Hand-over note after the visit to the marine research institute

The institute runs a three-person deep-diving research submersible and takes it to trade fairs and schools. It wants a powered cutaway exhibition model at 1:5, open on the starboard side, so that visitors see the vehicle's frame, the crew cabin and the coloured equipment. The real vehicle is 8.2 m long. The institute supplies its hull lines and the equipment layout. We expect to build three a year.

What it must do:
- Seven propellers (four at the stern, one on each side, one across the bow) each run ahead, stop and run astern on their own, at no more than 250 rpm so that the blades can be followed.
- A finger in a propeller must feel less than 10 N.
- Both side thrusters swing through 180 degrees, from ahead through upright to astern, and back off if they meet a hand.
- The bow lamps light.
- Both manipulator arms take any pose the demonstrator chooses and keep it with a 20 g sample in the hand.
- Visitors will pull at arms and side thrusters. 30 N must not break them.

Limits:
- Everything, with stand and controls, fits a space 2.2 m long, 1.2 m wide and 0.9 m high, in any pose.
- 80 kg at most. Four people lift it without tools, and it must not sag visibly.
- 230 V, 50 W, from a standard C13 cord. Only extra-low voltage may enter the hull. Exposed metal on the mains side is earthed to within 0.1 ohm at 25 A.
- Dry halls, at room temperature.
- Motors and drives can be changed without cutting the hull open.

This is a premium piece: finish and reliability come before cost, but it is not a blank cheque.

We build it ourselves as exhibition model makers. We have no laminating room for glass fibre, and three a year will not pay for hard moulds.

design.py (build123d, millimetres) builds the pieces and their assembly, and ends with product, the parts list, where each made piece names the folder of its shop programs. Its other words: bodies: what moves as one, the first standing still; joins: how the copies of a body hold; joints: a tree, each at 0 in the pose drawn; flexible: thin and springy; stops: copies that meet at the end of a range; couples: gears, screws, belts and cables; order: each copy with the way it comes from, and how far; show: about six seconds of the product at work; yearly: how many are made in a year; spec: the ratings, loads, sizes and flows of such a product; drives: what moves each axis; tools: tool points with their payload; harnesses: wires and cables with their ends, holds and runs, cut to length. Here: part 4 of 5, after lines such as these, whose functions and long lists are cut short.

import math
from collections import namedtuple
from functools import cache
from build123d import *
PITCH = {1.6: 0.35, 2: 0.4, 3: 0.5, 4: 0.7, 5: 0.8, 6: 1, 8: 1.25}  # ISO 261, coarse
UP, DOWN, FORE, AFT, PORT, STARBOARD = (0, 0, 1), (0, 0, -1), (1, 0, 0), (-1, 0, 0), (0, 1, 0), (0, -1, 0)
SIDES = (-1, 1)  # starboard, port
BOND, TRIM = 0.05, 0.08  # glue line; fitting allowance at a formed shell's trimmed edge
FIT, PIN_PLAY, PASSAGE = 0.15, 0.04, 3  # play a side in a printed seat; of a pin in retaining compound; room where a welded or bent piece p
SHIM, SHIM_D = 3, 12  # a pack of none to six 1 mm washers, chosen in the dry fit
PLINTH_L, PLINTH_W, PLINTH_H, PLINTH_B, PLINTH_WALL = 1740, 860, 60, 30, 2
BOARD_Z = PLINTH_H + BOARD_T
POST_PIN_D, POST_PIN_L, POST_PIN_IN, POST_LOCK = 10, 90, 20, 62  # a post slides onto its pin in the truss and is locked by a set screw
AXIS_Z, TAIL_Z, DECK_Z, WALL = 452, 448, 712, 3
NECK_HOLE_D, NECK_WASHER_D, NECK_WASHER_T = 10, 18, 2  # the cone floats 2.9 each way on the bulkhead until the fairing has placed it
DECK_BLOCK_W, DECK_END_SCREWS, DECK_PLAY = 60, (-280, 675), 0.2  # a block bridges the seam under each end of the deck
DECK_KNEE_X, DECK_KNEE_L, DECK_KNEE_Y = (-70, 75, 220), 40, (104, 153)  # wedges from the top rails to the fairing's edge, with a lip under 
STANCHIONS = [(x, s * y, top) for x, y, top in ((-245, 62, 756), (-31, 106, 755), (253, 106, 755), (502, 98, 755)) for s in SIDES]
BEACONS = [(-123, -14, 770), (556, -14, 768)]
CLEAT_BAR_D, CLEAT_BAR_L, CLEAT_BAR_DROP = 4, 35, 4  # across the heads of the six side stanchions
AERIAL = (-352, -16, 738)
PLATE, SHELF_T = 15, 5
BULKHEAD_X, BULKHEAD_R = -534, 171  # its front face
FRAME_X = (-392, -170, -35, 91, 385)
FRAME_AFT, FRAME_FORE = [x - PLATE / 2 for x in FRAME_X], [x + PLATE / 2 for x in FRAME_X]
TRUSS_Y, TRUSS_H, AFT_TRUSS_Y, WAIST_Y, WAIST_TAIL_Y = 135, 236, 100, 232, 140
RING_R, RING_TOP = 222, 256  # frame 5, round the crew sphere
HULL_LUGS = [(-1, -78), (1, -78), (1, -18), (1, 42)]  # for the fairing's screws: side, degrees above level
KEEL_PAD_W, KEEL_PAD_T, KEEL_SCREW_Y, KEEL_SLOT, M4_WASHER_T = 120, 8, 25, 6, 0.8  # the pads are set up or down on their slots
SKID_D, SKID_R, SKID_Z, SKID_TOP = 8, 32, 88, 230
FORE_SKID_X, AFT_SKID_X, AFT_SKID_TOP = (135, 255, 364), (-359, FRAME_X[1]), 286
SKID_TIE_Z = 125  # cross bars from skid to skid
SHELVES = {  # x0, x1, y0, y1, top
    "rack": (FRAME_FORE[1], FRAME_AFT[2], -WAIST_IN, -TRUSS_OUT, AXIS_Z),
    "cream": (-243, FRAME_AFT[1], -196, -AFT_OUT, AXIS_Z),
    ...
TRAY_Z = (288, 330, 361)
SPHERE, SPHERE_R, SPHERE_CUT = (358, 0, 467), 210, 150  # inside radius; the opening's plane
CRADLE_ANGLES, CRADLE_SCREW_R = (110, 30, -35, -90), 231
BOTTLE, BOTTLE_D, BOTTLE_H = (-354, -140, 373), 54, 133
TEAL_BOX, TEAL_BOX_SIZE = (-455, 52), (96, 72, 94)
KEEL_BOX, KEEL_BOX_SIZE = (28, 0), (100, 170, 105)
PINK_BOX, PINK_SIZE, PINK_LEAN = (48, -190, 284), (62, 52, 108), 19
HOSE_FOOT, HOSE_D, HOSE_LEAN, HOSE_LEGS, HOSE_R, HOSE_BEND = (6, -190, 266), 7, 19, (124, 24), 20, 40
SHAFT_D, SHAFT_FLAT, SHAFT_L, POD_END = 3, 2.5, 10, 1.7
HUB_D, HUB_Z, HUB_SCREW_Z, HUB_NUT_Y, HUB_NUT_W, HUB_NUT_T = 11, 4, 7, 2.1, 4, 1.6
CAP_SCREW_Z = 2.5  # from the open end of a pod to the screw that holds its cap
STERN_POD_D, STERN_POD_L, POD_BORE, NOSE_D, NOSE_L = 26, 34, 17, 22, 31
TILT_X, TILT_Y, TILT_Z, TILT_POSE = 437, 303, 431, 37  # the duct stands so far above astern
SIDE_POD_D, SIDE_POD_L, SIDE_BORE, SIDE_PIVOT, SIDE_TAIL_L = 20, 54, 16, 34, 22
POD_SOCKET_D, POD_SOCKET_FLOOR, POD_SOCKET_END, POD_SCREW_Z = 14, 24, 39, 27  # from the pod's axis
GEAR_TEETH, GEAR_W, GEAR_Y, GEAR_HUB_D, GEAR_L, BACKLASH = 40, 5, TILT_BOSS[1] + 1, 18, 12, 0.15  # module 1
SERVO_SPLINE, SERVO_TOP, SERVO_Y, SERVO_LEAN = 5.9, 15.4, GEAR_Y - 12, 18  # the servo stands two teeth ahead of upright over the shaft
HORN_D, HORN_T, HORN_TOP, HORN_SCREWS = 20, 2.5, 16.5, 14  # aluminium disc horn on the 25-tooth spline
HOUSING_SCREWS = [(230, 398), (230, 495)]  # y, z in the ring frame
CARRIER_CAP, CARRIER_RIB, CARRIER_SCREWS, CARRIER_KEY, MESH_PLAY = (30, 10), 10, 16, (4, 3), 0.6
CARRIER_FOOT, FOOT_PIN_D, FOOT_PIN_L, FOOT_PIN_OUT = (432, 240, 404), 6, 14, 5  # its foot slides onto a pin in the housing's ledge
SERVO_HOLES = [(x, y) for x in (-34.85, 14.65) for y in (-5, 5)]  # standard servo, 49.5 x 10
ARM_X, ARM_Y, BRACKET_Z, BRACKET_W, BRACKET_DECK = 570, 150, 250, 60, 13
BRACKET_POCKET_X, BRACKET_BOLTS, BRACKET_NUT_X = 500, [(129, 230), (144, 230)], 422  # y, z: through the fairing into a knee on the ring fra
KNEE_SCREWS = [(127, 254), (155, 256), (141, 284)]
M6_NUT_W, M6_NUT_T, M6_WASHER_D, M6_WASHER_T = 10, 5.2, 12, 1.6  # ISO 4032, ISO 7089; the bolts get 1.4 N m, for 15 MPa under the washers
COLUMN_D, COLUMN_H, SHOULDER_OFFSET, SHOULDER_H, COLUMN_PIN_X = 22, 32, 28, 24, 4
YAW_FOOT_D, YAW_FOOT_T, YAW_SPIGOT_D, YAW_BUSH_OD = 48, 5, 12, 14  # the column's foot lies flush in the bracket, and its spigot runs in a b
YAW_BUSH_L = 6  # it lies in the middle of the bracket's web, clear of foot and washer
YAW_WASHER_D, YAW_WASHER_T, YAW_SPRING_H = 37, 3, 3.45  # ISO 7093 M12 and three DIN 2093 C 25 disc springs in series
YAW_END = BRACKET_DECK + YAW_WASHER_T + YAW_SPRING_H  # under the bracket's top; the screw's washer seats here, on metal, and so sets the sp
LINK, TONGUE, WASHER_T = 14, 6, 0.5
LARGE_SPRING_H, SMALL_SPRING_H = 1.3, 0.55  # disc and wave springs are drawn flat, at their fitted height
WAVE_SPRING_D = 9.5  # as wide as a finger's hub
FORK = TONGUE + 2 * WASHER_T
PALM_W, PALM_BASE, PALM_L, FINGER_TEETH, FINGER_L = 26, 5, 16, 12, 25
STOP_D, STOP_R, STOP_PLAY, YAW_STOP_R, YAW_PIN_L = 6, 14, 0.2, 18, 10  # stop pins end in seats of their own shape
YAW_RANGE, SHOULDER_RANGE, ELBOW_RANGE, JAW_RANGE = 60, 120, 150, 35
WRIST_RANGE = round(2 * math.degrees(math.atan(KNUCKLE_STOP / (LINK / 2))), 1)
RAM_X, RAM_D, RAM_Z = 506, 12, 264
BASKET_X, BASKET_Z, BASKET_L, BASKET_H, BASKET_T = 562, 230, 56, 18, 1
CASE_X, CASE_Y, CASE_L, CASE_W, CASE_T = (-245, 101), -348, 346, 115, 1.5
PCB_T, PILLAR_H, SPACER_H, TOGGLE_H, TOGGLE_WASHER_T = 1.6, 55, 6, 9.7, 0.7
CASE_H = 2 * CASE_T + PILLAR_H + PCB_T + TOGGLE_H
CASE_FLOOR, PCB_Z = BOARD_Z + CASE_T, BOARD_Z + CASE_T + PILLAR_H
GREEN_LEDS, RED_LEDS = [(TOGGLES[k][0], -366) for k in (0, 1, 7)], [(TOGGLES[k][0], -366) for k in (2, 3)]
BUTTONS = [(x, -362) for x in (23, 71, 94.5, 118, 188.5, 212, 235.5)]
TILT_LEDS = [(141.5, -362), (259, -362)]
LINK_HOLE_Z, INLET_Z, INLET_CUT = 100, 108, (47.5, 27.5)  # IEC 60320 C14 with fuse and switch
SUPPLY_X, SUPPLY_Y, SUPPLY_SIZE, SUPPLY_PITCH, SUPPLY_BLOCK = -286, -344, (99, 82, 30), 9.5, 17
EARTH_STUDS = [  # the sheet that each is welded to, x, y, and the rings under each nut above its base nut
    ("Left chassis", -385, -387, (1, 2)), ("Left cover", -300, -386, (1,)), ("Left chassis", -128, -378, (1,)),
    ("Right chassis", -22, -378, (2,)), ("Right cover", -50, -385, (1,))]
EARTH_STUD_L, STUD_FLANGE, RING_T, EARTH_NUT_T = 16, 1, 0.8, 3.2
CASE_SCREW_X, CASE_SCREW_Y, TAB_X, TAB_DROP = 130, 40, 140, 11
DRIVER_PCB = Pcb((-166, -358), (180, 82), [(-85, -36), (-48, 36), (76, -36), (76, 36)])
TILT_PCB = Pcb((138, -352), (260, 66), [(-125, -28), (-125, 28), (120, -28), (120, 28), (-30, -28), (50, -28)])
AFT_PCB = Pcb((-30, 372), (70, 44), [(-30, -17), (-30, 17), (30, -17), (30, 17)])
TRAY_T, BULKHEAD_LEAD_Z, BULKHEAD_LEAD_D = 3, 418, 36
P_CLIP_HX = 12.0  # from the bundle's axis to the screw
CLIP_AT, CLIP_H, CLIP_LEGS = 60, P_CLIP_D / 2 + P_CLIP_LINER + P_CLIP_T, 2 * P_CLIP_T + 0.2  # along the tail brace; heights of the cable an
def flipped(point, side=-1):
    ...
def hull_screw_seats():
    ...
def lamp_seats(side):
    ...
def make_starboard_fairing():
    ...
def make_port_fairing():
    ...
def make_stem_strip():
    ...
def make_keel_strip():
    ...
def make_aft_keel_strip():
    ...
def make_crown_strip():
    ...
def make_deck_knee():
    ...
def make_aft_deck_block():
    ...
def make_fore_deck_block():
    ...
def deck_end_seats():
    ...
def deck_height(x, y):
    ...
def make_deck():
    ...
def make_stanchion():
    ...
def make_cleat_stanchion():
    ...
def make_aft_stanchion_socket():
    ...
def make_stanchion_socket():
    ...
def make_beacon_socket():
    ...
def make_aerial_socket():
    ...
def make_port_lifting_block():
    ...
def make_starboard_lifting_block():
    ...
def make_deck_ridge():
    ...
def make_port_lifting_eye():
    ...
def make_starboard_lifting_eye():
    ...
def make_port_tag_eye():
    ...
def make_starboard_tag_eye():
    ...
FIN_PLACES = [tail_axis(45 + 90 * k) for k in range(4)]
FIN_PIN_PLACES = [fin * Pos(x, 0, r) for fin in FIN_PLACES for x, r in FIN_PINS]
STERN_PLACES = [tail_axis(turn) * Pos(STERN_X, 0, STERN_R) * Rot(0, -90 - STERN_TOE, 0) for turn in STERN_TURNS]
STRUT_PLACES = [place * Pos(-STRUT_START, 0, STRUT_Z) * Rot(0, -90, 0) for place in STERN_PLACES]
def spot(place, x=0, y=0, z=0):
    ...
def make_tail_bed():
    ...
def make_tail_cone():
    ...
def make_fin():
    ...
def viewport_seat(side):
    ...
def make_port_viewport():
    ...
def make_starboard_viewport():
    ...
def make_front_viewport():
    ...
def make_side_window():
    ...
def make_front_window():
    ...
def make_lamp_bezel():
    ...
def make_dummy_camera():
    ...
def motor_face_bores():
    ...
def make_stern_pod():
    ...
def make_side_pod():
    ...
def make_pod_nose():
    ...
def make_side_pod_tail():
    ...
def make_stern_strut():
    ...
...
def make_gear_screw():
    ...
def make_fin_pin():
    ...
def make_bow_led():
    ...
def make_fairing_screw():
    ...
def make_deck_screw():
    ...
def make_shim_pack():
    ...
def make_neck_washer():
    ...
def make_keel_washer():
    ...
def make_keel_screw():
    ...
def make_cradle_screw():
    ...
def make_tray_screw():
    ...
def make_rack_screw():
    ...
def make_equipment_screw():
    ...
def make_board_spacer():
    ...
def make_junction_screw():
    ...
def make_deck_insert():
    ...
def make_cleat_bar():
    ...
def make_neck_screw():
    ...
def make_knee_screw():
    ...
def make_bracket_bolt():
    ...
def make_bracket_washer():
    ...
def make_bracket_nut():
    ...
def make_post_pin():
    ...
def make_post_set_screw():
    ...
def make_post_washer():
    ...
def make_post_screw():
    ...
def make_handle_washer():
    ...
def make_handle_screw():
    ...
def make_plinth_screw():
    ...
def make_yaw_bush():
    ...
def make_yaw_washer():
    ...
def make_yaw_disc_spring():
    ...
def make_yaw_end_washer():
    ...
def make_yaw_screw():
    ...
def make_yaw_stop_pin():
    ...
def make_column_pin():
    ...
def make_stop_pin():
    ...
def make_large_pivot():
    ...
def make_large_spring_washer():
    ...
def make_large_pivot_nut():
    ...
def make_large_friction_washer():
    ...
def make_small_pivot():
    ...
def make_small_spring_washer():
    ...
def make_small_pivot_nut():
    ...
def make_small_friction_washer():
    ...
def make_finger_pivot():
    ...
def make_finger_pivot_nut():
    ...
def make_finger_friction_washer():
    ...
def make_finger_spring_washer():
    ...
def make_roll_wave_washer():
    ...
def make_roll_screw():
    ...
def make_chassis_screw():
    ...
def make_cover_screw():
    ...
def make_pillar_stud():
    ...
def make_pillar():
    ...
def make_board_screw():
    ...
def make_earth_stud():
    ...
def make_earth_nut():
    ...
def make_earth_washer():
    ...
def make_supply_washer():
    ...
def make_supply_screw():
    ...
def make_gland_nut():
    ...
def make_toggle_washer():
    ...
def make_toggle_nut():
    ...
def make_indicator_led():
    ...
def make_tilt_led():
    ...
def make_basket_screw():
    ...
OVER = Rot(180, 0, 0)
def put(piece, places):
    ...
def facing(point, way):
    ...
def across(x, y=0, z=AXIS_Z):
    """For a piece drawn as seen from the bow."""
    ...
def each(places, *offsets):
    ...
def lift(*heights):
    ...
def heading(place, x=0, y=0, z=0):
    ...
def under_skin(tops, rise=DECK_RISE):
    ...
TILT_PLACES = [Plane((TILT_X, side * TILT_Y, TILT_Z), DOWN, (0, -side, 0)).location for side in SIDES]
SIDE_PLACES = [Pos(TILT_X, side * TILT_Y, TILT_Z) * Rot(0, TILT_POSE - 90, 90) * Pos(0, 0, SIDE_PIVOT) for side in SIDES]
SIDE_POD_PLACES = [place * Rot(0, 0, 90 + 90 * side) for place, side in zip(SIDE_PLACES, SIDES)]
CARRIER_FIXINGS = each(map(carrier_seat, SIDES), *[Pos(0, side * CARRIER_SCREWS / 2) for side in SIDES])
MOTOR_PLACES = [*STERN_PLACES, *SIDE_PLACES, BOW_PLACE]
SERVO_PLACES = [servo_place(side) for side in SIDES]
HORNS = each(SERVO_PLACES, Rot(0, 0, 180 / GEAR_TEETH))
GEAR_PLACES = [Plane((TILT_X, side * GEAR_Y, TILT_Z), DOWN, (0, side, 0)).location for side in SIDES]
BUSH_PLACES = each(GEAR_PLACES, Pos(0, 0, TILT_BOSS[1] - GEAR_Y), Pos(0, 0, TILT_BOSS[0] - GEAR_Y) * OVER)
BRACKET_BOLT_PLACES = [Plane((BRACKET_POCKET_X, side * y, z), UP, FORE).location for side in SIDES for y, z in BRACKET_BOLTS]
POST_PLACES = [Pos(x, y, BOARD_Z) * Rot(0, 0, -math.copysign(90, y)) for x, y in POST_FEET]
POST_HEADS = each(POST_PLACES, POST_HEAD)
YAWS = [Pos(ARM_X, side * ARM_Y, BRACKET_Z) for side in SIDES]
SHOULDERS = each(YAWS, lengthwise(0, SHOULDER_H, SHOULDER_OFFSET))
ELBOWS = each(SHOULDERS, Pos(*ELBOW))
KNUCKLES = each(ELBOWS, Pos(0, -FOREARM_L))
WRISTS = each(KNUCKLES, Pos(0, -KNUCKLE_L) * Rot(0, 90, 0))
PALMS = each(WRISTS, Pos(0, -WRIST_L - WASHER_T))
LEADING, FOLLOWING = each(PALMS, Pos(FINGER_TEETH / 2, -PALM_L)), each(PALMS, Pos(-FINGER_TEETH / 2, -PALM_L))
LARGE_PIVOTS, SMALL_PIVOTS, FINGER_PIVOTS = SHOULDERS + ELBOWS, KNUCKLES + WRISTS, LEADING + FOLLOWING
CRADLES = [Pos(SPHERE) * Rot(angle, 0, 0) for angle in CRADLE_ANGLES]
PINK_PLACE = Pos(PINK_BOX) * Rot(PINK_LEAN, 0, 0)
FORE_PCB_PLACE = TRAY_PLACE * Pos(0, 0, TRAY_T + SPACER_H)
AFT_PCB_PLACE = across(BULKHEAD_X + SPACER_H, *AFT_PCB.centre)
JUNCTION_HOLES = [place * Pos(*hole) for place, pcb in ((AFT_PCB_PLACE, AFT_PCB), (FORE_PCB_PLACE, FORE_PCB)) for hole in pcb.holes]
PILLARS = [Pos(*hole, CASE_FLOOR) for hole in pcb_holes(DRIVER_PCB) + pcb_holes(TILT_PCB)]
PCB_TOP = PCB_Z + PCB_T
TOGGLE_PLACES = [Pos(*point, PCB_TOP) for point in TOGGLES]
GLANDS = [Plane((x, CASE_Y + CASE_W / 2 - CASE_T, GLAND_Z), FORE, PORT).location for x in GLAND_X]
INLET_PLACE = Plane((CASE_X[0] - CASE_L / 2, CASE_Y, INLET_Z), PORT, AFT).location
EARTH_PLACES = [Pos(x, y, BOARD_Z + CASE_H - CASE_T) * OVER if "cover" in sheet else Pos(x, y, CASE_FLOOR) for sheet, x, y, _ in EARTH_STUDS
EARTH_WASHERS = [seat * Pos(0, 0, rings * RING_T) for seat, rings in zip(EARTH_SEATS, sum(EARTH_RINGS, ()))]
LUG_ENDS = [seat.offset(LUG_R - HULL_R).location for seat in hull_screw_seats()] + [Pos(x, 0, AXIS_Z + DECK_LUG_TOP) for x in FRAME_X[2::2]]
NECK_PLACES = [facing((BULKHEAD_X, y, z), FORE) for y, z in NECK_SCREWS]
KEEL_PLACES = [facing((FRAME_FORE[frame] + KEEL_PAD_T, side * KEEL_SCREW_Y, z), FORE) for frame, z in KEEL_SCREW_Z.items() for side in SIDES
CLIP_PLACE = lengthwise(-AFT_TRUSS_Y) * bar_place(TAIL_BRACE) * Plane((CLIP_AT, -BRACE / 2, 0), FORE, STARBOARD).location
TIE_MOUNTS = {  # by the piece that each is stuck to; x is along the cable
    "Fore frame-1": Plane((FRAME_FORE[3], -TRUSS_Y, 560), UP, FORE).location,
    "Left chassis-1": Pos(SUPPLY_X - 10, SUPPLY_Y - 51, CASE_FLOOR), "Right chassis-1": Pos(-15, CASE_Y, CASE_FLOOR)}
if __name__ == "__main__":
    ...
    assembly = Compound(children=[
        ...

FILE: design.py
        Pos(*TEAL_BOX, SHELVES["teal"][4]) * make_teal_box(),  # Teal box-1
        Pos(*KEEL_BOX, SHELVES["keel"][4]) * make_keel_box(),  # Keel box-1
        PINK_PLACE * make_pink_box(),  # Pink box-1
        Pos(PINK_BOX) * make_pink_box_foot(),  # Pink box foot-1
        PINK_PLACE * Pos(0, 0, PINK_SIZE[2]) * make_dummy_valve(),  # Dummy valve-1
        Pos(HOSE_FOOT) * make_dummy_pipework(),  # Dummy pipework-1
        HOSE_PLACE * make_riser(),  # Riser-1
        Pos(-94, -200, TRAY_Z[2]) * make_dummy_pump(),  # Dummy pump-1
        Pos(-98, -166, TRAY_Z[2]) * make_dummy_manifold(),  # Dummy manifold-1
        Pos(-134, -188, TRAY_Z[1]) * make_small_case(),  # Red case-1
        Pos(-68, -182, TRAY_Z[1]) * make_small_case(),  # Green case-1
        Pos(-102, -184, TRAY_Z[0]) * make_flat_case(),  # Lilac case-1
        Pos(-102, -184, TRAY_Z[0] + FLAT_CASE[2]) * make_flat_case(),  # Blue case-1
        Pos(318, -102, SHELVES["weight"][4]) * make_dummy_drop_works(),  # Dummy drop works-1
        Location() * make_starboard_fairing(),  # Starboard fairing-1
        Location() * make_port_fairing(),  # Port fairing-1
        Location() * make_stem_strip(),  # Stem strip-1
        Location() * make_keel_strip(),  # Keel strip-1
        Location() * make_aft_keel_strip(),  # Aft keel strip-1
        Location() * make_crown_strip(),  # Crown strip-1
        Location() * make_aft_deck_block(),  # Aft deck block-1
        Location() * make_fore_deck_block(),  # Fore deck block-1
        *put(make_deck_knee(), [Pos(x, 0, 0) * Rot(0, 0, turn) for turn in (180, 0) for x in DECK_KNEE_X]),  # Deck knee
        Location() * make_deck(),  # Deck-1
        Location() * make_deck_ridge(),  # Deck ridge-1
        *put(make_stanchion(), [Pos(top) for top in [*STANCHIONS[:2], *BEACONS, AERIAL]]),  # Stanchion
        *put(make_cleat_stanchion(), [Pos(top) for top in STANCHIONS[2:]]),  # Cleat stanchion
        *put(make_aft_stanchion_socket(), under_skin(STANCHIONS[:2])),  # Aft stanchion socket
        *put(make_stanchion_socket(), under_skin(STANCHIONS[2:])),  # Stanchion socket
        *put(make_beacon_socket(), under_skin(BEACONS)),  # Beacon socket
        *put(make_aerial_socket(), under_skin([AERIAL], 1)),  # Aerial socket
        Location() * make_starboard_lifting_block(),  # Starboard lifting block-1
        Location() * make_starboard_lifting_eye(),  # Starboard lifting eye-1
        Location() * make_starboard_tag_eye(),  # Starboard tag eye-1
        Location() * make_port_lifting_block(),  # Port lifting block-1
        Location() * make_port_lifting_eye(),  # Port lifting eye-1
        Location() * make_port_tag_eye(),  # Port tag eye-1
        Location() * make_tail_cone(),  # Tail cone-1
        *put(make_fin(), FIN_PLACES),  # Fin
        Location() * make_starboard_viewport(),  # Starboard viewport-1
        Location() * make_port_viewport(),  # Port viewport-1
        Location() * make_front_viewport(),  # Front viewport-1
        *put(make_side_window(), [viewport_seat(side).offset(1) for side in SIDES]),  # Side window
        viewport_seat(0).offset(1).location * make_front_window(),  # Front window-1
        *put(make_lamp_bezel(), [*lamp_seats(-1), *lamp_seats(1)]),  # Lamp bezel
        Location() * make_dummy_camera(),  # Dummy camera-1
        Location() * make_starboard_tunnel(),  # Starboard tunnel-1
        Location() * make_port_tunnel(),  # Port tunnel-1
        *put(make_stern_pod(), STERN_PLACES),  # Stern pod
        *put(make_stern_strut(), STRUT_PLACES),  # Stern strut
        *put(make_stern_duct(), STERN_PLACES),  # Stern duct
        *put(make_pod_nose(), each([*STERN_PLACES, BOW_PLACE], *lift(-STERN_POD_L))),  # Pod nose
        *put(make_stern_propeller(), STERN_PLACES),  # Stern propeller
        *put(make_side_propeller(), SIDE_PLACES),  # Side propeller
        BOW_PLACE * make_bow_propeller(),  # Bow propeller-1
        *put(make_side_pod(), SIDE_POD_PLACES),  # Side pod
        *put(make_pod_socket(), TILT_PLACES),  # Pod socket
        *put(make_side_pod_tail(), each(SIDE_PLACES, *lift(-SIDE_POD_L))),  # Side pod tail
        *put(make_side_duct(), SIDE_PLACES),  # Side duct
        *put(make_tilt_shaft(), TILT_PLACES),  # Tilt shaft
        Location() * make_starboard_tilt_housing(),  # Starboard tilt housing-1
        Location() * make_port_tilt_housing(),  # Port tilt housing-1
        Location() * make_starboard_servo_carrier(),  # Starboard servo carrier-1
        Location() * make_port_servo_carrier(),  # Port servo carrier-1
        *put(make_shaft_gear(), GEAR_PLACES),  # Shaft gear
        *put(make_servo_gear(), each(HORNS, *lift(GEAR_Y - SERVO_Y))),  # Servo gear
        Location() * make_starboard_arm_bracket(),  # Starboard arm bracket-1
        Location() * make_port_arm_bracket(),  # Port arm bracket-1
        Pos(BASKET_X, 0, BASKET_Z) * make_sample_basket(),  # Sample basket-1
        *put(make_dummy_ram(), [facing((RAM_X, side * ARM_Y, RAM_Z), FORE) for side in SIDES]),  # Dummy ram
        *put(make_shoulder_column(), YAWS),  # Shoulder column
        *put(make_shoulder_eye(), each(SHOULDERS, *lift(-TONGUE / 2))),  # Shoulder eye
        *put(make_upper_arm(), SHOULDERS),  # Upper arm
        *put(make_forearm(), ELBOWS),  # Forearm
        *put(make_wrist_knuckle(), KNUCKLES),  # Wrist knuckle
        *put(make_wrist(), WRISTS),  # Wrist
        *put(make_palm(), PALMS),  # Palm
        *put(make_leading_finger(), LEADING),  # Leading finger
        *put(make_following_finger(), each(FOLLOWING, Rot(0, 180, 0))),  # Following finger
        Pos(CASE_X[0], CASE_Y, BOARD_Z) * make_left_chassis(),  # Left chassis-1
        Pos(CASE_X[0], CASE_Y, BOARD_Z + CASE_H) * OVER * make_left_cover(),  # Left cover-1
        Pos(CASE_X[1], CASE_Y, BOARD_Z) * make_right_chassis(),  # Right chassis-1
        Pos(CASE_X[1], CASE_Y, BOARD_Z + CASE_H) * OVER * make_right_cover(),  # Right cover-1
        Pos(*DRIVER_PCB.centre, PCB_Z) * make_driver_board(),  # Driver board-1
        Pos(*TILT_PCB.centre, PCB_Z) * make_tilt_board(),  # Tilt board-1
        FORE_PCB_PLACE * make_fore_junction_board(),  # Fore junction board-1
        AFT_PCB_PLACE * make_aft_junction_board(),  # Aft junction board-1
        *put(make_gear_motor(), MOTOR_PLACES),  # Gear motor
        *put(make_gear_motor_shaft(), MOTOR_PLACES),  # Gear motor shaft
        *put(make_motor_screw(), each(MOTOR_PLACES, *[Pos(bore.at) for bore in motor_face_bores()])),  # Motor screw
        *put(make_hub_screw(), each(MOTOR_PLACES, facing((0, SHAFT_FLAT - SHAFT_D / 2 + 4, HUB_SCREW_Z), PORT))),  # Hub screw
        *put(make_hub_nut(), each(MOTOR_PLACES, Plane((0, HUB_NUT_Y, HUB_SCREW_Z), UP, PORT).location)),  # Hub nut
        *put(make_nose_screw(), each(STERN_PLACES, facing((POD_BORE / 2 - FIT + 4, 0, CAP_SCREW_Z - STERN_POD_L), FORE))),  # Nose screw
        *put(make_tail_screw(), each(SIDE_POD_PLACES, facing((0, SIDE_BORE / 2 - BOND + 2, CAP_SCREW_Z - SIDE_POD_L), PORT))),  # Tail screw
        BOW_PLACE * facing((0, POD_BORE / 2 - FIT + 6.5, CAP_SCREW_Z - STERN_POD_L), PORT) * make_bow_nose_screw(),  # Bow nose screw-1
        *put(make_servo_case(), SERVO_PLACES),  # Servo case
        *put(make_servo_output(), HORNS),  # Servo output
        *put(make_servo_screw(), each(SERVO_PLACES, *[Pos(x, y) * OVER for x, y in SERVO_HOLES])),  # Servo screw
        *put(make_housing_screw(), [facing((FRAME_AFT[4], side * y, z), AFT) for side in SIDES for y, z in HOUSING_SCREWS]),  # Housing screw
        *put(make_horn_screw(), each(HORNS, *[Pos(side * HORN_SCREWS / 2, 0, GEAR_Y - SERVO_Y + SERVO_GEAR_L) for side in SIDES])),  # Horn screw
        *put(make_gear_screw(), each(GEAR_PLACES, facing((TILT_FLAT + 5, 0, GEAR_SCREW_Z), FORE))),  # Gear screw
        *put(make_pod_screw(), each(TILT_PLACES, facing((TILT_FLAT + 4, 0, POD_SCREW_Z), FORE))),  # Pod screw
        *put(make_lead_sleeve(), each(TILT_PLACES, *lift(TILT_TIP))),  # Lead sleeve
        *put(make_carrier_insert(), CARRIER_FIXINGS),  # Carrier insert
        *put(make_carrier_screw(), each(CARRIER_FIXINGS, *lift(CARRIER_CAP[1]))),  # Carrier screw
        *put(make_carrier_pin(), each([carrier_seat(side, CARRIER_FOOT) for side in SIDES], *lift(FOOT_PIN_OUT - FOOT_PIN_L))),  # Carrier pin
        *put(make_tilt_bush(), BUSH_PLACES),  # Tilt bush
        *put(make_fin_pin(), FIN_PIN_PLACES),  # Fin pin
        *put(make_bow_led(), each([*lamp_seats(-1), *lamp_seats(1)], *lift(-6))),  # Bow LED
        *put(make_fairing_screw(), hull_screw_seats()),  # Fairing screw
        *put(make_deck_screw(), [Pos(x, 0, deck_height(x, 0)) for x in FRAME_X[2::2]] + deck_end_seats()),  # Deck screw
        *put(make_deck_insert(), [seat.offset(-WALL - 2 * DECK_PLAY) for seat in deck_end_seats()]),  # Deck insert
        *put(make_cleat_bar(), [facing((x - CLEAT_BAR_L / 2, y, top - CLEAT_BAR_DROP), FORE) for x, y, top in STANCHIONS[2:]]),  # Cleat bar
        *put(make_neck_screw(), each(NECK_PLACES, *lift(NECK_WASHER_T))),  # Neck screw
        *put(make_neck_washer(), NECK_PLACES),  # Neck washer
        *put(make_shim_pack(), each(NECK_PLACES, *lift(-SHELF_T - SHIM))),  # Neck shim
        *put(make_shim_pack(), LUG_ENDS),  # Lug shim
        Location() * make_tail_bed(),  # Tail bed-1
        Location() * make_aft_keel_bed(),  # Aft keel bed-1
        Location() * make_fore_keel_bed(),  # Fore keel bed-1
        Location() * make_starboard_knee_bed(),  # Starboard knee bed-1
        Location() * make_port_knee_bed(),  # Port knee bed-1
        Location() * make_starboard_housing_bed(),  # Starboard housing bed-1
        Location() * make_port_housing_bed(),  # Port housing bed-1
        *put(make_knee_screw(), [facing((FRAME_AFT[4], side * y, z), AFT) for side in SIDES for y, z in KNEE_SCREWS]),  # Knee screw
        *put(make_bracket_nut(), each(BRACKET_BOLT_PLACES, *lift(BRACKET_NUT_X - BRACKET_POCKET_X - M6_NUT_T))),  # Bracket nut
        *put(make_bracket_washer(), BRACKET_BOLT_PLACES + each(BRACKET_BOLT_PLACES, *lift(BRACKET_NUT_X - BRACKET_POCKET_X))),  # Bracket washer
        *put(make_bracket_bolt(), each(BRACKET_BOLT_PLACES, *lift(M6_WASHER_T))),  # Bracket bolt
        *put(make_keel_washer(), KEEL_PLACES),  # Keel washer
        *put(make_keel_screw(), each(KEEL_PLACES, *lift(M4_WASHER_T))),  # Keel screw
        *put(make_cradle_screw(), each(CRADLES, facing((FRAME_AFT[4] - SPHERE[0] - 6, CRADLE_SCREW_R, 0), AFT))),  # Cradle screw
        *put(make_tray_screw(), [Pos(FRAME_X[4], side * KEEL_SCREW_Y, AXIS_Z + RING_TOP + TRAY_T) for side in SIDES]),  # Tray screw
        *put(make_rack_screw(), [Pos(x, y, AXIS_Z + 3) for points in SHELF_TAPS.values() for x, y in points]),  # Rack screw
        *put(make_equipment_screw(), [Pos(x, y, SHELVES[name][4] - SHELF_T) * OVER for name, points in SHELF_SCREWS.items() for x, y in points] + [Pos(BOTTLE) * Pos(0, 0, -SHELF_T) * OVER]),  # Equipment screw
        *put(make_board_spacer(), each(JUNCTION_HOLES, *lift(-SPACER_H))),  # Board spacer
        *put(make_junction_screw(), each(JUNCTION_HOLES, *lift(PCB_T))),  # Junction screw
        *put(make_post(), POST_PLACES),  # Post
        *put(make_fore_skid(), [Pos(FORE_SKID_X[0], side * TRUSS_Y, SKID_Z) for side in SIDES]),  # Fore skid
        *put(make_aft_skid(), [Pos(AFT_SKID_X[0], side * AFT_TRUSS_Y, SKID_Z) for side in SIDES]),  # Aft skid
        *put(make_skid_strut(), [Pos(FORE_SKID_X[1], side * TRUSS_Y, SKID_TOP - SKID_STRUT_L) for side in SIDES]),  # Skid strut
        facing((FORE_SKID_X[1], -FORE_SKID_TIE_L / 2, SKID_TIE_Z), PORT) * make_fore_skid_tie(),  # Fore skid tie-1
        facing((AFT_SKID_X[1], -AFT_SKID_TIE_L / 2, SKID_TIE_Z), PORT) * make_aft_skid_tie(),  # Aft skid tie-1
        *put(make_post_pin(), each(POST_HEADS, *lift(POST_PIN_IN - POST_PIN_L))),  # Post pin
        *put(make_post_set_screw(), each(POST_HEADS, facing((POST_PIN_D / 2 + 6, 0, -POST_LOCK), FORE))),  # Post set screw
        *put(make_post_washer(), [Pos(x, y, PLINTH_H) * OVER for x, y in POST_FEET]),  # Post washer
        *put(make_post_screw(), [Pos(x, y, PLINTH_H - 2) * OVER for x, y in POST_FEET]),  # Post screw
        *put(make_handle_washer(), [Pos(x, y, PLINTH_H) * OVER for x, y in HANDLE_SCREWS]),  # Handle washer
        *put(make_handle_screw(), [Pos(x, y, PLINTH_H - 1.6) * OVER for x, y in HANDLE_SCREWS]),  # Handle screw
        *put(make_plinth_screw(), [Pos(x, y, PLINTH_H - PLINTH_WALL) * OVER for x, y in PLINTH_FIXINGS]),  # Plinth screw
        *put(make_yaw_bush(), each(YAWS, *lift(-(BRACKET_DECK + YAW_FOOT_T + YAW_BUSH_L) / 2))),  # Yaw bush
        *put(make_yaw_washer(), each(YAWS, *lift(-BRACKET_DECK - YAW_WASHER_T))),  # Yaw washer
        *put(make_yaw_disc_spring(), each(YAWS, *lift(-YAW_END))),  # Yaw disc spring
        *put(make_yaw_end_washer(), each(YAWS, *lift(-YAW_END - M6_WASHER_T))),  # Yaw end washer
        *put(make_yaw_screw(), each(YAWS, Pos(0, 0, -YAW_END - M6_WASHER_T) * OVER)),  # Yaw screw
        *put(make_yaw_stop_pin(), each(YAWS, *[Pos(0, side * YAW_STOP_R, -YAW_PIN_L) for side in SIDES])),  # Yaw stop pin
        *put(make_column_pin(), each(SHOULDERS, *[Pos(side * COLUMN_PIN_X - SHOULDER_OFFSET, 0, -9) for side in SIDES])),  # Column pin
        *put(make_stop_pin(), each(SHOULDERS, *[Pos(*pin, -LINK / 2) for pin in STOP_PINS])),  # Stop pin
        *put(make_large_pivot(), each(LARGE_PIVOTS, *lift(LINK / 2))),  # Large pivot
        *put(make_large_spring_washer(), each(LARGE_PIVOTS, *lift(-LINK / 2 - LARGE_SPRING_H))),  # Large spring washer
        *put(make_large_pivot_nut(), each(LARGE_PIVOTS, Pos(0, 0, -LINK / 2 - LARGE_SPRING_H) * OVER)),  # Large pivot nut
        *put(make_large_friction_washer(), each(LARGE_PIVOTS, *lift(TONGUE / 2, -FORK / 2))),  # Large friction washer
        *put(make_small_pivot(), each(SMALL_PIVOTS, *lift(LINK / 2))),  # Small pivot
        *put(make_small_spring_washer(), each(SMALL_PIVOTS, *lift(-LINK / 2 - SMALL_SPRING_H))),  # Small spring washer
        *put(make_small_pivot_nut(), each(SMALL_PIVOTS, Pos(0, 0, -LINK / 2 - SMALL_SPRING_H) * OVER)),  # Small pivot nut
        *put(make_small_friction_washer(), each(SMALL_PIVOTS, *lift(TONGUE / 2, -FORK / 2))),  # Small friction washer
        *put(make_finger_pivot(), each(FINGER_PIVOTS, *lift(LINK / 2))),  # Finger pivot
        *put(make_finger_pivot_nut(), each(FINGER_PIVOTS, Pos(0, 0, -LINK / 2) * OVER)),  # Finger pivot nut
        *put(make_finger_friction_washer(), each(FINGER_PIVOTS, *lift(TONGUE / 2))),  # Finger friction washer
        *put(make_finger_spring_washer(), each(FINGER_PIVOTS, *lift(-FORK / 2))),  # Finger spring washer
        *put(make_roll_wave_washer(), each(PALMS, facing((0, 0, 0), PORT))),  # Roll wave washer
        *put(make_roll_screw(), each(PALMS, facing((0, -PALM_BASE, 0), STARBOARD))),  # Roll screw
        *put(make_chassis_screw(), [Pos(x, y, CASE_FLOOR) for x, y in CASE_FIXINGS]),  # Chassis screw
        *put(make_cover_screw(), [facing((x + side * TAB_X, CASE_Y + CASE_W / 2, BOARD_Z + CASE_H - TAB_DROP), PORT) for x in CASE_X for side in SIDES]),  # Cover screw
        *put(make_pillar_stud(), each(PILLARS, *lift(-CASE_T))),  # Pillar stud
        *put(make_pillar(), PILLARS),  # Pillar
        *put(make_board_screw(), each(PILLARS, *lift(PILLAR_H + PCB_T))),  # Board screw
        *put(make_earth_stud(), EARTH_PLACES),  # Earth stud
        *put(make_earth_washer(), EARTH_WASHERS),  # Earth washer
        *put(make_earth_nut(), each(EARTH_WASHERS, *lift(WASHER_T)) + each(EARTH_PLACES, *lift(STUD_FLANGE))),  # Earth nut
        Pos(SUPPLY_X, SUPPLY_Y, CASE_FLOOR) * make_power_supply(),  # Power supply-1
        *put(make_supply_washer(), [Pos(x, y, BOARD_Z) * OVER for x, y in SUPPLY_FIXINGS]),  # Supply washer
        *put(make_supply_screw(), [Pos(x, y, BOARD_Z - WASHER_T) * OVER for x, y in SUPPLY_FIXINGS]),  # Supply screw
        INLET_PLACE * make_mains_inlet(),  # Mains inlet-1
        *put(make_cable_gland(), GLANDS),  # Cable gland
        *put(make_gland_nut(), each(GLANDS, Pos(0, 0, -CASE_T) * OVER)),  # Gland nut
        facing((CASE_X[0] + CASE_L / 2 + CASE_T, CASE_Y, LINK_HOLE_Z), FORE) * make_grommet(),  # Grommet-1
        across(BULKHEAD_X - SHELF_T, AFT_PCB.centre[0], BULKHEAD_LEAD_Z) * make_bulkhead_grommet(),  # Bulkhead grommet-1
        *put(make_tie_mount(), TIE_MOUNTS.values()),  # Tie mount
        CLIP_PLACE * make_p_clip_band(),  # Cable clip-1
        CLIP_PLACE * make_p_clip_liner(),  # Clip liner-1
        CLIP_PLACE * Pos(P_CLIP_HX, 0, CLIP_LEGS) * make_clip_washer(),  # Clip washer-1
        CLIP_PLACE * Pos(P_CLIP_HX, 0, CLIP_LEGS + 1) * make_clip_screw(),  # Clip screw-1
        *put(make_toggle_switch(), TOGGLE_PLACES),  # Toggle switch
        *put(make_toggle_lever(), each(TOGGLE_PLACES, *lift(TOGGLE_PIVOT))),  # Toggle lever
        *put(make_toggle_washer(), each(TOGGLE_PLACES, *lift(TOGGLE_H + CASE_T))),  # Toggle washer
        *put(make_toggle_nut(), each(TOGGLE_PLACES, *lift(TOGGLE_H + CASE_T + TOGGLE_WASHER_T))),  # Toggle nut

        *put(make_indicator_led(), [Pos(x, y, PCB_TOP + 7) for x, y in GREEN_LEDS]),  # Green LED
        *put(make_indicator_led(), [Pos(x, y, PCB_TOP + 7) for x, y in RED_LEDS]),  # Red LED
        *put(make_tilt_led(), [Pos(x, y, PCB_TOP + 4) for x, y in TILT_LEDS]),  # Tilt LED
        *put(make_push_button(), [Pos(x, y, PCB_TOP) for x, y in BUTTONS]),  # Push button
        *put(make_basket_screw(), [facing((x, side * (BASKET_W / 2 - BASKET_T), z), (0, -side, 0)) for side in SIDES for x, z in BASKET_SCREWS]),  # Basket screw
    ])


# ---------------------------------------------------------------- the product
WHITE, RED, ORANGE, WINE, BRONZE = "#eeeeea paint", "#c81e28 paint", "#df8f0c paint", "#8e1f2a paint", "#a5644a paint"
PALE, GREY, DARK, BRIGHT = "#ccd3dc paint", "#8a8d90 paint", "#2b2f2e paint", "polished aluminium"
GEAR_MOTOR = "micro metal gear motor N20, 12 V, 200 rpm, with 600 mm leads"
SERVO = "hobby servo standard 55 g, analogue, metal gears, 1 N m at 6 V, stall 2 A, 180 degrees, with potentiometer, aluminium disc horn and 500 mm lead"
TOGGLE = "toggle switch M6, on-off-on, SPDT, 3 A 250 V, board pins"
GLAND = "cable gland M16 x 1.5, cable 4.5 to 10 mm, nylon"
WAVE_SPRING = f"wave spring 3.2 x {WAVE_SPRING_D}, single wave, 0.25 thick, 0.75 free, 25 N at {WASHER_T}"
P_CLIP = "P-clip 7 mm, band 12 wide, rubber-lined steel, M5"
SHIM_PACK = "shim pack 4.3 x 12 x 3, of 1 mm washers"
POLYURETHANE, EPOXY_PASTE = "elastic polyurethane resin adhesive, from the cartridge", "gap-filling epoxy resin paste, from the cartridge"
HANDS = ((1, -1, "starboard"), (2, 1, "port"))  # copy number, side, name
THRUSTERS = ("starboard stern", "upper stern", "port stern", "lower stern", "starboard side", "port side", "bow")


def made(folder, material, finish, **more):
    return {"folder": folder, "material": material, "finish": finish, **more}


def bought(standard):
    return {"bought": standard}


def unit(name, material, finish, grams, *threads):
    return {"bought": name, "material": material, "finish": finish, "grams": grams, "threads": list(threads)}


def thread(male, d, z0, z1, x=0, y=0, pitch=None):
    return {"male": male, "d": d, "pitch": pitch or PITCH[d], "from": [x, y, z0], "to": [x, y, z1]}


def copies(name, count, lot=1):
    """The names in the lot-th set of so many copies."""
    return [f"{name}-{(lot - 1) * count + k + 1}" for k in range(count)]


def ones(*names, n=1):
    return [f"{name}-{n}" for name in names]


def join(how, piece, *others):
    return [[piece, other, how] for other in others]


def step(names, way=None, travel=40):
    return {"put": [names] if isinstance(names, str) else names, **({"from": list(way), "travel": travel} if way else {})}


def aside(name, steps, way=None, travel=40):
    return [{"group": name, "steps": steps}, step("@" + name, way, travel)]


def hinge(name, on, place, axis, span=None, **more):
    return {"name": name, "type": "hinge", "on": on, "moves": name, "at": spot(place), "axis": axis, **({"range": span} if span else {}), **more}


PROPELLERS = copies("Stern propeller", 4) + copies("Side propeller", 2) + ones("Bow propeller")
SOCKETS = copies("Aft stanchion socket", 2) + copies("Stanchion socket", 6) + copies("Beacon socket", 2) + ones("Aerial socket")
STANCHION_COPIES = copies("Stanchion", 2) + copies("Cleat stanchion", 6) + copies("Stanchion", 5)[2:]
SEAM_BACKING = ones("Stem strip", "Keel strip", "Aft keel strip", "Crown strip", "Aft deck block", "Fore deck block")
MAIN_FRAMES = ones("Aft frame", "Middle frame", "Fore frame", "Ring frame")
BEDS = {"Tail bed-1": "Tail cone-1", "Aft keel bed-1": "Aft keel pad-1", "Fore keel bed-1": "Fore keel pad-1",
        **{f"{hand.title()} {bed} bed-1": f"{hand.title()} {piece}-1" for _, _, hand in HANDS for bed, piece in (("knee", "arm knee"), ("housing", "tilt housing"))}}
bodies, joints, stops, couples, drives, joins = {"hull": ["Base board-1"]}, [], [], [], [], []

for n, side, hand in HANDS:
    tilt, servo = f"{hand} tilt", f"{hand} servo"
    bodies[tilt] = (ones("Side pod", "Pod socket", "Pod screw", "Side pod tail", "Side duct", "Tilt shaft", "Lead sleeve", "Shaft gear", "Gear screw", "Tail screw", n=n)
                    + ones("Gear motor", n=4 + n) + copies("Motor screw", 2, 4 + n))
    bodies[servo] = ones("Servo output", "Servo gear", n=n) + copies("Horn screw", 2, n)
    joints += [hinge(tilt, "hull", TILT_PLACES[n - 1], PORT, [-TILT_POSE, 180 - TILT_POSE]), hinge(servo, "hull", SERVO_PLACES[n - 1], PORT)]
    couples.append({"follows": servo, "drive": tilt, "ratio": -1, "between": ones("Servo gear", "Shaft gear", n=n)})
    drives.append({"joint": tilt, "by": ones("Servo case", "Servo output", n=n), "rated": 0.3, "peak": 0.95, "speed": 290})

for n, (name, place, blades) in enumerate(zip(THRUSTERS, MOTOR_PLACES, PROPELLERS), 1):
    bodies[f"{name} propeller"] = [blades, *ones("Gear motor shaft", "Hub screw", "Hub nut", n=n)]
    joints.append(hinge(f"{name} propeller", name.replace("side", "tilt") if "side" in name else "hull", place, heading(place, z=1)))
    drives.append({"joint": f"{name} propeller", "by": ones("Gear motor", "Gear motor shaft", n=n), "rated": 0.015, "peak": 0.026, "speed": 1200})  # at its bridge's limit


def pivot(size, n):
    return ones(f"{size} pivot", f"{size} pivot nut", f"{size} spring washer", n=n) + copies(f"{size} friction washer", 1 if size == "Finger" else 2, n)


# The arms are posed by hand. Disc springs under each locknut squeeze the fork onto its friction washers and tongue;
# the palm is too stiff for that, so a wave spring lies beside each finger.
# Three disc springs in series, the first with its rim on the large washer, draw each column's foot onto its bracket with 515 N and take up the scatter of print and washer.
YAW_STACK = ("Yaw washer", "Yaw disc spring", "Yaw end washer", "Yaw screw")
for n, side, hand in HANDS:
    yaw, shoulder, elbow, pitch, swing, roll, jaw, second = (f"{hand} {name}" for name in (
        "shoulder yaw", "shoulder pitch", "elbow", "wrist pitch", "wrist yaw", "wrist roll", "jaw", "second jaw"))
    bodies[yaw] = ones("Shoulder column", "Shoulder eye", *YAW_STACK, n=n)
    bodies[yaw] += copies("Yaw stop pin", 2, n) + copies("Column pin", 2, n)
    bodies[shoulder] = ones("Upper arm", n=n) + copies("Stop pin", 2, n) + pivot("Large", n) + pivot("Large", n + 2)
    bodies[elbow] = ones("Forearm", n=n) + pivot("Small", n)
    bodies[pitch] = ones("Wrist knuckle", n=n)
    bodies[swing] = ones("Wrist", "Roll screw", "Roll wave washer", n=n) + pivot("Small", n + 2)
    bodies[roll] = ones("Palm", n=n) + pivot("Finger", n) + pivot("Finger", n + 2)
    bodies[jaw], bodies[second] = ones("Leading finger", n=n), ones("Following finger", n=n)
    lowered, reaching, wrist_span = {shoulder: 50}, {shoulder: 50, elbow: 100}, [-WRIST_RANGE, WRIST_RANGE]
    grips = lambda size, number, tongue: [f"{size} friction washer-{2 * number}", f"{tongue}-{n}"]
    bracket = f"{hand.title()} arm bracket-1"
    joints += [
        hinge(yaw, "hull", YAWS[n - 1], UP, [-YAW_RANGE, YAW_RANGE], after=lowered, holds_by=[f"Yaw washer-{n}", bracket]),
        hinge(shoulder, yaw, SHOULDERS[n - 1], PORT, [0, SHOULDER_RANGE], holds_by=grips("Large", n, "Shoulder eye")),
        hinge(elbow, shoulder, ELBOWS[n - 1], STARBOARD, [0, ELBOW_RANGE], after=lowered, holds_by=grips("Large", n + 2, "Forearm")),
        hinge(pitch, elbow, KNUCKLES[n - 1], STARBOARD, wrist_span, after=reaching, holds_by=grips("Small", n, "Wrist knuckle")),
        hinge(swing, pitch, WRISTS[n - 1], FORE, wrist_span, after=reaching, holds_by=grips("Small", n + 2, "Wrist knuckle")),
        hinge(roll, swing, PALMS[n - 1], UP, after=reaching, holds_by=ones("Roll wave washer", "Palm", n=n)),
        hinge(jaw, roll, LEADING[n - 1], FORE, [0, JAW_RANGE], holds_by=ones("Finger spring washer", "Leading finger", n=n)),
        hinge(second, roll, FOLLOWING[n - 1], FORE)]
    couples.append({"follows": second, "drive": jaw, "ratio": -1, "between": ones("Following finger", "Leading finger", n=n)})
    stops += [{"joint": joint, "at": end, "between": between} for joint, ends, between in (
        (yaw, (-YAW_RANGE, YAW_RANGE), [f"Yaw stop pin-{2 * n}", bracket]),
        (shoulder, (0, SHOULDER_RANGE), [f"Stop pin-{2 * n - 1}", f"Shoulder eye-{n}"]),
        (elbow, (0, ELBOW_RANGE), [f"Forearm-{n}", f"Stop pin-{2 * n}"]),
        (pitch, wrist_span, ones("Wrist knuckle", "Forearm", n=n)),
        (swing, wrist_span, ones("Wrist", "Wrist knuckle", n=n)),
        (jaw, (JAW_RANGE,), ones("Leading finger", "Palm", n=n))) for end in ends]

for n, place in enumerate(TOGGLE_PLACES, 1):
    bodies[f"toggle {n}"] = ones("Toggle lever", n=n)
    joints.append(hinge(f"toggle {n}", "hull", place * Pos(0, 0, TOGGLE_PIVOT), FORE, [-12.5, 12.5], holds_by=ones("Toggle lever", "Toggle switch", n=n)))

# Welds are TIG. ABS is cemented to ABS, with a bodied solvent cement that fills the 1 mm under the middle of a seam strip. Panels take elastic polyurethane,
# threads thread lock, pins in metal retaining compound, the lead sleeves silicone sealant, the rest epoxy. The pod sockets' "solder" is torch brazing with silver
# The truss is slotted together, clamped to the welding table, tacked all round and welded from the middle outward; the band takes short stitches.
# The frames' threads and pin holes are drilled after welding. The fairing has no hard seat on the truss: in a dry fit, before the equipment goes in, its halves
# are taped together round it, the shim packs are chosen and stuck on, tail cone and keel pads are set to the skin and tightened through the cutaway,
# and the holes for screws, bolts, posts, skids and tilt shafts are spotted from inside. The beds are buttered on just before the halves close for good
for n, side, hand in HANDS:
    half, own = f"{hand.title()} fairing-1", lambda *names: ones(*names, n=n)
    for rail in own("Top rail", "Bottom rail", "Waist rail"):
        joins += join("weld", rail, *MAIN_FRAMES)
    for rail in own("Aft top rail", "Aft bottom rail"):
        joins += join("weld", rail, *ones("Tail bulkhead", "Tail frame", "Aft frame"))
    joins += [
        *join("weld", f"Aft waist rail-{n}", "Tail bulkhead-1", "Tail frame-1", f"Waist rail-{n}"),
        *join("weld", f"Tail stringer-{n}", "Tail bulkhead-1", "Tail frame-1"), *join("weld", f"Aft stringer-{n}", "Tail frame-1", "Aft frame-1"),
        *join("weld", f"Middle stringer-{n}", *MAIN_FRAMES[:2]), *join("weld", f"Fore stringer-{n}", *MAIN_FRAMES[1:3]),
        *join("weld", f"Tail brace-{n}", "Tail bulkhead-1", "Tail frame-1"), *join("weld", f"Aft brace-{n}", *own("Aft bottom rail", "Aft stringer")),
        *join("weld", f"Upper brace-{n}", *own("Middle stringer", "Top rail")), *join("weld", f"Upper brace-{n + 2}", *own("Fore stringer", "Top rail")),
        *join("weld", "Post bearer-1", f"Bottom rail-{n}"), *join("weld", "Gold shelf-1", f"Middle stringer-{n}"),
        *join("weld", "Green shelf-1", f"Aft bottom rail-{n}"), *join("weld", *own("Skid strut", "Fore skid"), "Fore skid tie-1"),
        *join("weld", f"Aft skid-{n}", "Aft skid tie-1"), *join("glue", f"Top rail-{n}", *copies("Deck knee", 3, n)),
        *join("glue", "Post bearer-1", f"Post pin-{n}"), *join("glue", "Ring frame-1", f"Post pin-{n + 2}"),
        *join("weld", f"Plinth side-{n}", *copies("Plinth end", 2), *copies("Plinth tie", 2)),
        *join("glue", *own("Bottom rail", "Fore skid", "Skid strut")), *join("glue", *own("Aft skid", "Aft bottom rail"), "Aft frame-1"),
        *join("glue", half, *ones("Tail bed", "Front viewport", "Dummy camera", "Aft keel bed", "Fore keel bed"), *copies("Lamp bezel", 2, n),
              *SEAM_BACKING, *copies("Deck knee", 3, n), *[f"{hand.title()} {name}-1" for name in ("viewport", "tunnel", "arm bracket", "knee bed", "housing bed", "tag eye")]),
        *join("glue", "Deck-1", f"{hand.title()} lifting block-1", f"{hand.title()} lifting eye-1"),
        *join("glue", f"Side window-{n}", f"{hand.title()} viewport-1"), *join("glue", f"Dummy ram-{n}", f"{hand.title()} arm bracket-1"),
        *join("solder", *own("Pod socket", "Side pod")), *join("glue", *own("Side pod", "Side duct")), *join("glue", *own("Tilt shaft", "Lead sleeve")),
        *join("glue", f"{hand.title()} servo carrier-1", *copies("Tilt bush", 2, n)), *join("press", f"{hand.title()} tilt housing-1", *copies("Carrier insert", 2, n)),
        *join("glue", f"{hand.title()} tilt housing-1", f"Carrier pin-{n}"), *join("glue", f"{hand.title()} arm bracket-1", f"Yaw bush-{n}"),
        *join("glue", f"Shoulder column-{n}", *copies("Yaw stop pin", 2, n), *copies("Column pin", 2, n)), *join("glue", f"Upper arm-{n}", *copies("Stop pin", 2, n)),
        *join("glue", *own("Shoulder column", "Shoulder eye"))]
for n in range(1, 5):
    joins += [*join("weld", *ones("Stern pod", "Stern strut", n=n)), *join("glue", *ones("Stern pod", "Stern duct", n=n)), *join("glue", f"Fin-{n}", *copies("Fin pin", 2, n)),
              *join("glue", "Tail cone-1", f"Stern strut-{n}", *copies("Fin pin", 2, n)), *join("glue", *ones("Bow LED", "Lamp bezel", n=n))]
for piece, holders in {
        "Rack shelf-1": MAIN_FRAMES[:2], "Cream shelf-1": ones("Aft frame", "Aft stringer"), "Blue shelf-1": MAIN_FRAMES[1:3], "Green shelf-1": MAIN_FRAMES[:1],
        "Teal shelf-1": ["Tail frame-1", "Aft bottom rail-2"], "Pink shelf-1": MAIN_FRAMES[1:3], "Keel shelf-1": MAIN_FRAMES[1:3],
        "Weight shelf-1": ones("Bottom rail"), "Bow brace-1": ones("Bottom rail", "Waist rail"),
        "Bottle leg-1": ones("Aft bottom rail", "Bottle shelf"), "Aft band cheek-1": ones("Top rail", "Bottom rail", "Band"),
        "Fore band cheek-1": ones("Top rail", "Bottom rail", "Band"), **{tray: MAIN_FRAMES[:2] for tray in copies("Tray shelf", 3)}}.items():
    joins += join("weld", piece, *holders)
for piece, holders in {
        "Starboard fairing-1": ["Port fairing-1", STANCHION_COPIES[10], SOCKETS[10]], "Deck-1": STANCHION_COPIES[:10] + SOCKETS[:10] + ones("Deck ridge"),
        "Front window-1": ones("Front viewport"),
        "Aft panel-1": ["Aft top rail-2", "Tail frame-1"], "Top rail-2": ones("Middle panel", "Fore panel"),
        "Closed dome-1": ones("Open dome", "Cabin floor", "Console", "Hatch") + copies("Sphere cradle", 4)[1:], "Open dome-1": ones("Sphere rim", "Sphere cradle"),
        "Cabin floor-1": ones("Pilot figure", "Life support"), "Vessel rack-1": copies("Blue vessel", 2) + ones("Green vessel"),
        "Vessel strap-1": ones("Cream vessel"), "Pink shelf-1": ones("Pink box foot", "Dummy pipework"), "Pink box-1": ones("Pink box foot", "Dummy valve"),
        "Riser-1": ones("Dummy pipework"), "Lilac case-1": ones("Tray shelf", "Blue case"), "Tray shelf-2": ones("Red case", "Green case"),
        "Tray shelf-3": ones("Dummy pump", "Dummy manifold"), "Weight shelf-1": ones("Dummy drop works")}.items():
    joins += join("glue", piece, *holders)
joins += [[holder, stanchion, "glue"] for holder, stanchion in zip(SOCKETS, STANCHION_COPIES)] + [[*ones("Cleat stanchion", "Cleat bar", n=n), "glue"] for n in range(1, 7)]
joins += [*join("press", "Aft deck block-1", "Deck insert-1"), *join("press", "Fore deck block-1", "Deck insert-2")]
joins += [[holder, f"Tie mount-{n}", "glue"] for n, holder in enumerate(TIE_MOUNTS, 1)]
joins += [[bed, piece, "glue"] for bed, piece in BEDS.items()] + join("glue", "Tail cone-1", *copies("Neck shim", 4))
joins += [[frame, f"Lug shim-{n}", "glue"] for n, frame in enumerate(MAIN_FRAMES[1:3] * len(HULL_LUGS) + MAIN_FRAMES[1::2], 1)]
DRIVER_PARTS = copies("Toggle switch", 8) + copies("Green LED", 3) + copies("Red LED", 2)
TILT_PARTS = copies("Push button", 7) + copies("Tilt LED", 2)
joins += [*join("solder", "Driver board-1", *DRIVER_PARTS), *join("solder", "Tilt board-1", *TILT_PARTS), *join("snap", "Mains inlet-1", "Left chassis-1")]
# The pillars' studs are self-clinching: the sheet flows round their ribbed flush heads, which are left undrawn
joins += [*join("press", "Left chassis-1", *copies("Pillar stud", 4)), *join("press", "Right chassis-1", *copies("Pillar stud", 10)[4:])]
# The earth studs are welded on by capacitor discharge before the powder coat, from which their threads and flanges are capped.
joins += [[f"{sheet}-1", f"Earth stud-{n}", "weld"] for n, (sheet, *_) in enumerate(EARTH_STUDS, 1)]


def from_both_sides(*names, travel=40):
    return [step(f"{name}-{n}", (0, side, 0), travel) for name in names for n, side, _ in HANDS]


def motor_steps(n):
    place = MOTOR_PLACES[n - 1]
    return [step(ones("Gear motor", "Gear motor shaft", n=n), heading(place, z=-1), 70), step(copies("Motor screw", 2, n), heading(place, z=1)),
            *aside(f"propeller {n}", [step(PROPELLERS[n - 1]), step(f"Hub nut-{n}", heading(place, z=-1), 10)], heading(place, z=1)),
            step(f"Hub screw-{n}", heading(place, y=1), 10)]


def pivot_steps(size, n, washers_from):
    place = {"Large": LARGE_PIVOTS, "Small": SMALL_PIVOTS, "Finger": FINGER_PIVOTS}[size][n - 1]
    screw, locknut, spring, *washers = pivot(size, n)
    inside, outside = ([*washers, spring], [locknut]) if size == "Finger" else (washers, [spring, locknut])
    return [step(inside, washers_from, 14), step(screw, heading(place, z=1), 25), *[step(name, heading(place, z=-1), 9) for name in outside]]


def tilt_housing_steps(n, side, hand):
    return [*aside(f"{hand} housing", [step(f"{hand.title()} tilt housing-1"), step([*copies("Carrier insert", 2, n), f"Carrier pin-{n}"], heading(carrier_seat(side), z=1), 12)], FORE),
            step(copies("Housing screw", 2, n), AFT, 30)]


TILT_UNIT_WAY = [(2, -10, 0), (25, -11, 40), (75, -35, 45), (50, -130, 85), (0, 0, 170)]  # out of the fairing's hole, forward of the crew sphere and up past the board tray


def tilt_unit_steps(n, side, hand):
    """On the bench the servo is run to its home, its gear is timed to the shaft's flat, and the servo is pushed into mesh over a strip of paper
    and tightened. The whole unit then goes in through the open deck. For any repair the pod comes off, and the unit is rolled out
    over the crew sphere, behind the bow tunnel."""
    out, seat = (0, side, 0), carrier_seat(side)
    return [{"group": f"{hand} tilt unit", "steps": [
        step(f"{hand.title()} servo carrier-1"), step(f"Tilt bush-{2 * n - 1}", out), step(f"Tilt bush-{2 * n}", flipped(out)),
        step(f"Tilt shaft-{n}", flipped(out), 70), step(f"Shaft gear-{n}", out, 50), step(f"Gear screw-{n}", DOWN, 25), step(f"Lead sleeve-{n}", out),
        step(ones("Servo case", "Servo output", n=n), flipped(out)), step(f"Servo gear-{n}", out), step(copies("Horn screw", 2, n), out),
        step(copies("Servo screw", 4, n), flipped(out))]},
        {"put": [f"@{hand} tilt unit"], "path": [heading(seat, z=FOOT_PIN_OUT), *[flipped(move, side) for move in TILT_UNIT_WAY]]},
        step(copies("Carrier screw", 2, n), heading(seat, z=1), 230)]


def side_thruster_steps(n, side, hand):
    out, place = (0, side, 0), SIDE_POD_PLACES[n - 1]
    return [*aside(f"{hand} side pod", [step(f"Side pod-{n}"), step(f"Pod socket-{n}", flipped(out)), step(f"Side duct-{n}", heading(place, z=1))], out),
            step(f"Pod screw-{n}", DOWN, 10), *motor_steps(4 + n), step(f"Side pod tail-{n}", heading(place, z=-1)), step(f"Tail screw-{n}", heading(place, y=1))]


def fairing_steps(n, side, hand):
    name, window = hand.title(), viewport_seat(side).z_dir
    backing = [step(SEAM_BACKING, STARBOARD), *[step(f"Deck insert-{k}", seat.z_dir, 12) for k, seat in enumerate(deck_end_seats(), 1)]]
    return [
        step(f"{name} fairing-1"), *(backing if side > 0 else [step(SOCKETS[10], DOWN)]), step(f"{name} tag eye-1", (0, side, 0)),
        step(f"{name} viewport-1", window), step(f"Side window-{n}", window),
        *[move for k, seat in enumerate(lamp_seats(side), 2 * n - 1) for move in (step(f"Lamp bezel-{k}", seat.z_dir, 10), step(f"Bow LED-{k}", -seat.z_dir, 12))]]


def arm_steps(n, side, hand):
    return [
        *aside(f"{hand} bracket", [step(f"{hand.title()} arm bracket-1"), step(f"Yaw bush-{n}", UP, 20)], FORE),
        step(copies("Bracket washer", 2, n), FORE, 110), step(copies("Bracket bolt", 2, n), FORE, 190),
        *aside(f"{hand} turret", [step(f"Shoulder column-{n}"), step(f"Shoulder eye-{n}", UP), step(copies("Column pin", 2, n), STARBOARD),
                                  step(copies("Yaw stop pin", 2, n), DOWN)], UP, 25),
        *[step(f"{name}-{n}", DOWN) for name in YAW_STACK], step(f"Dummy ram-{n}", UP, 15),
        *aside(f"{hand} arm", [
            step(f"Wrist-{n}"), step(f"Roll wave washer-{n}", DOWN), step(f"Palm-{n}", DOWN), step(f"Roll screw-{n}", DOWN),
            step(f"Leading finger-{n}", PORT), *pivot_steps("Finger", n, PORT), step(f"Following finger-{n}", STARBOARD), *pivot_steps("Finger", n + 2, STARBOARD),
            step(f"Wrist knuckle-{n}", UP), *pivot_steps("Small", n + 2, PORT), step(f"Forearm-{n}", UP), *pivot_steps("Small", n, FORE),
            step(f"Upper arm-{n}", AFT), *pivot_steps("Large", n + 2, FORE), step(f"Stop pin-{2 * n}", STARBOARD)], FORE),
        *pivot_steps("Large", n, FORE), step(f"Stop pin-{2 * n - 1}", STARBOARD, 20)]


def stern_steps(n):
    place, fin = STERN_PLACES[n - 1], heading(FIN_PLACES[n - 1], z=1)
    return [*aside(f"stern thruster {n}", [step(f"Stern pod-{n}"), step(f"Stern strut-{n}", heading(place, x=-1)), step(f"Stern duct-{n}", heading(place, z=1)),
                                           *motor_steps(n), step(f"Pod nose-{n}", heading(place, z=-1)), step(f"Nose screw-{n}", heading(place, x=1))], heading(place, x=1)),
            step(copies("Fin pin", 2, n), fin), step(f"Fin-{n}", fin)]


truss_steps = [
    step("Bottom rail-1"), step(MAIN_FRAMES, PORT), step("Bottom rail-2", PORT), *from_both_sides("Top rail", "Waist rail"),
    step("Post bearer-1", DOWN), *from_both_sides("Aft stringer"), step("Tail frame-1", AFT), *from_both_sides("Aft top rail", "Aft bottom rail", "Aft waist rail"),
    step("Tail bulkhead-1", AFT), *from_both_sides("Tail stringer", "Middle stringer", "Fore stringer", "Tail brace", "Aft brace", travel=18),
    step(copies("Upper brace", 4), STARBOARD, 18), step(ones("Rack shelf", "Cream shelf", "Gold shelf", "Blue shelf", "Green shelf", "Teal shelf", "Keel shelf"), UP, 20),
    step(copies("Tray shelf", 3) + ones("Pink shelf", "Weight shelf"), UP, 15), step(ones("Bottle leg", "Bow brace"), STARBOARD), step("Bottle shelf-1", UP, 20),
    step(ones("Aft band cheek", "Fore band cheek"), STARBOARD, 110), step("Band-1", STARBOARD)]
sphere_steps = [
    step("Closed dome-1"), step(ones("Cabin floor", "Console"), STARBOARD, 180), step(ones("Pilot figure", "Life support"), UP, 20),
    step("Open dome-1", STARBOARD, 160), step("Sphere rim-1", STARBOARD), step("Hatch-1", UP)]
EQUIPMENT_SCREWS = copies("Equipment screw", 9)
vehicle_steps = [
    *aside("truss", truss_steps), step("Tie mount-1", FORE, 10), step("Bulkhead grommet-1", FORE, 10),
    *[step(f"Lug shim-{n}", heading(end, z=1), 10) for n, end in enumerate(LUG_ENDS, 1)],
    *aside("tail", [step("Tail cone-1"), step(copies("Neck shim", 4), FORE)], AFT), step(copies("Neck washer", 4), FORE), step(copies("Neck screw", 4), FORE),
    step(ones("Starboard arm knee", "Port arm knee"), FORE),
    *[{"put": copies("Knee screw", 3, n), "path": [[-50, 0, 0], [0, 160 * side, 0]]} for n, side, _ in HANDS], step(copies("Bracket nut", 4), UP, 70),
    step(copies("Bracket washer", 4, 2), UP, 70),
    step(copies("Sphere cradle", 4), AFT), *[step(screw, AFT, 15) for screw in copies("Cradle screw", 4)],
    step(ones("Aft keel pad", "Fore keel pad"), FORE, 20), step(copies("Keel washer", 4), FORE, 20), step(copies("Keel screw", 4), FORE, 20),
    step(copies("Board spacer", 4), FORE), step("Aft junction board-1", FORE), step(copies("Junction screw", 4), FORE),
    step(ones("Aft panel", "Middle panel", "Fore panel"), PORT, 20), step("Blue sphere-1", FORE, 500), step("Gold sphere-1", UP, 260), step(EQUIPMENT_SCREWS[:2], DOWN),
    {"put": ["Keel box-1"], "path": [[140, 0, 0], [0, 0, 460]]}, step(ones("Green box", "Teal box", "Red bottle"), UP, 420), step(EQUIPMENT_SCREWS[2:], DOWN),
    step(ones("Vessel rack", "Vessel strap"), UP), step(copies("Rack screw", 4), UP), step(copies("Blue vessel", 2) + ones("Green vessel", "Cream vessel"), STARBOARD, 170),
    step(ones("Lilac case", "Red case", "Green case", "Dummy manifold", "Pink box foot", "Dummy pipework"), STARBOARD, 90),
    step(ones("Blue case", "Dummy pump"), STARBOARD, 90), step(ones("Pink box", "Riser"), heading(PINK_PLACE, z=1), 14),
    step("Dummy valve-1", heading(PINK_PLACE, y=-1)), step("Dummy drop works-1", UP), *aside("crew sphere", sphere_steps, FORE, 260),
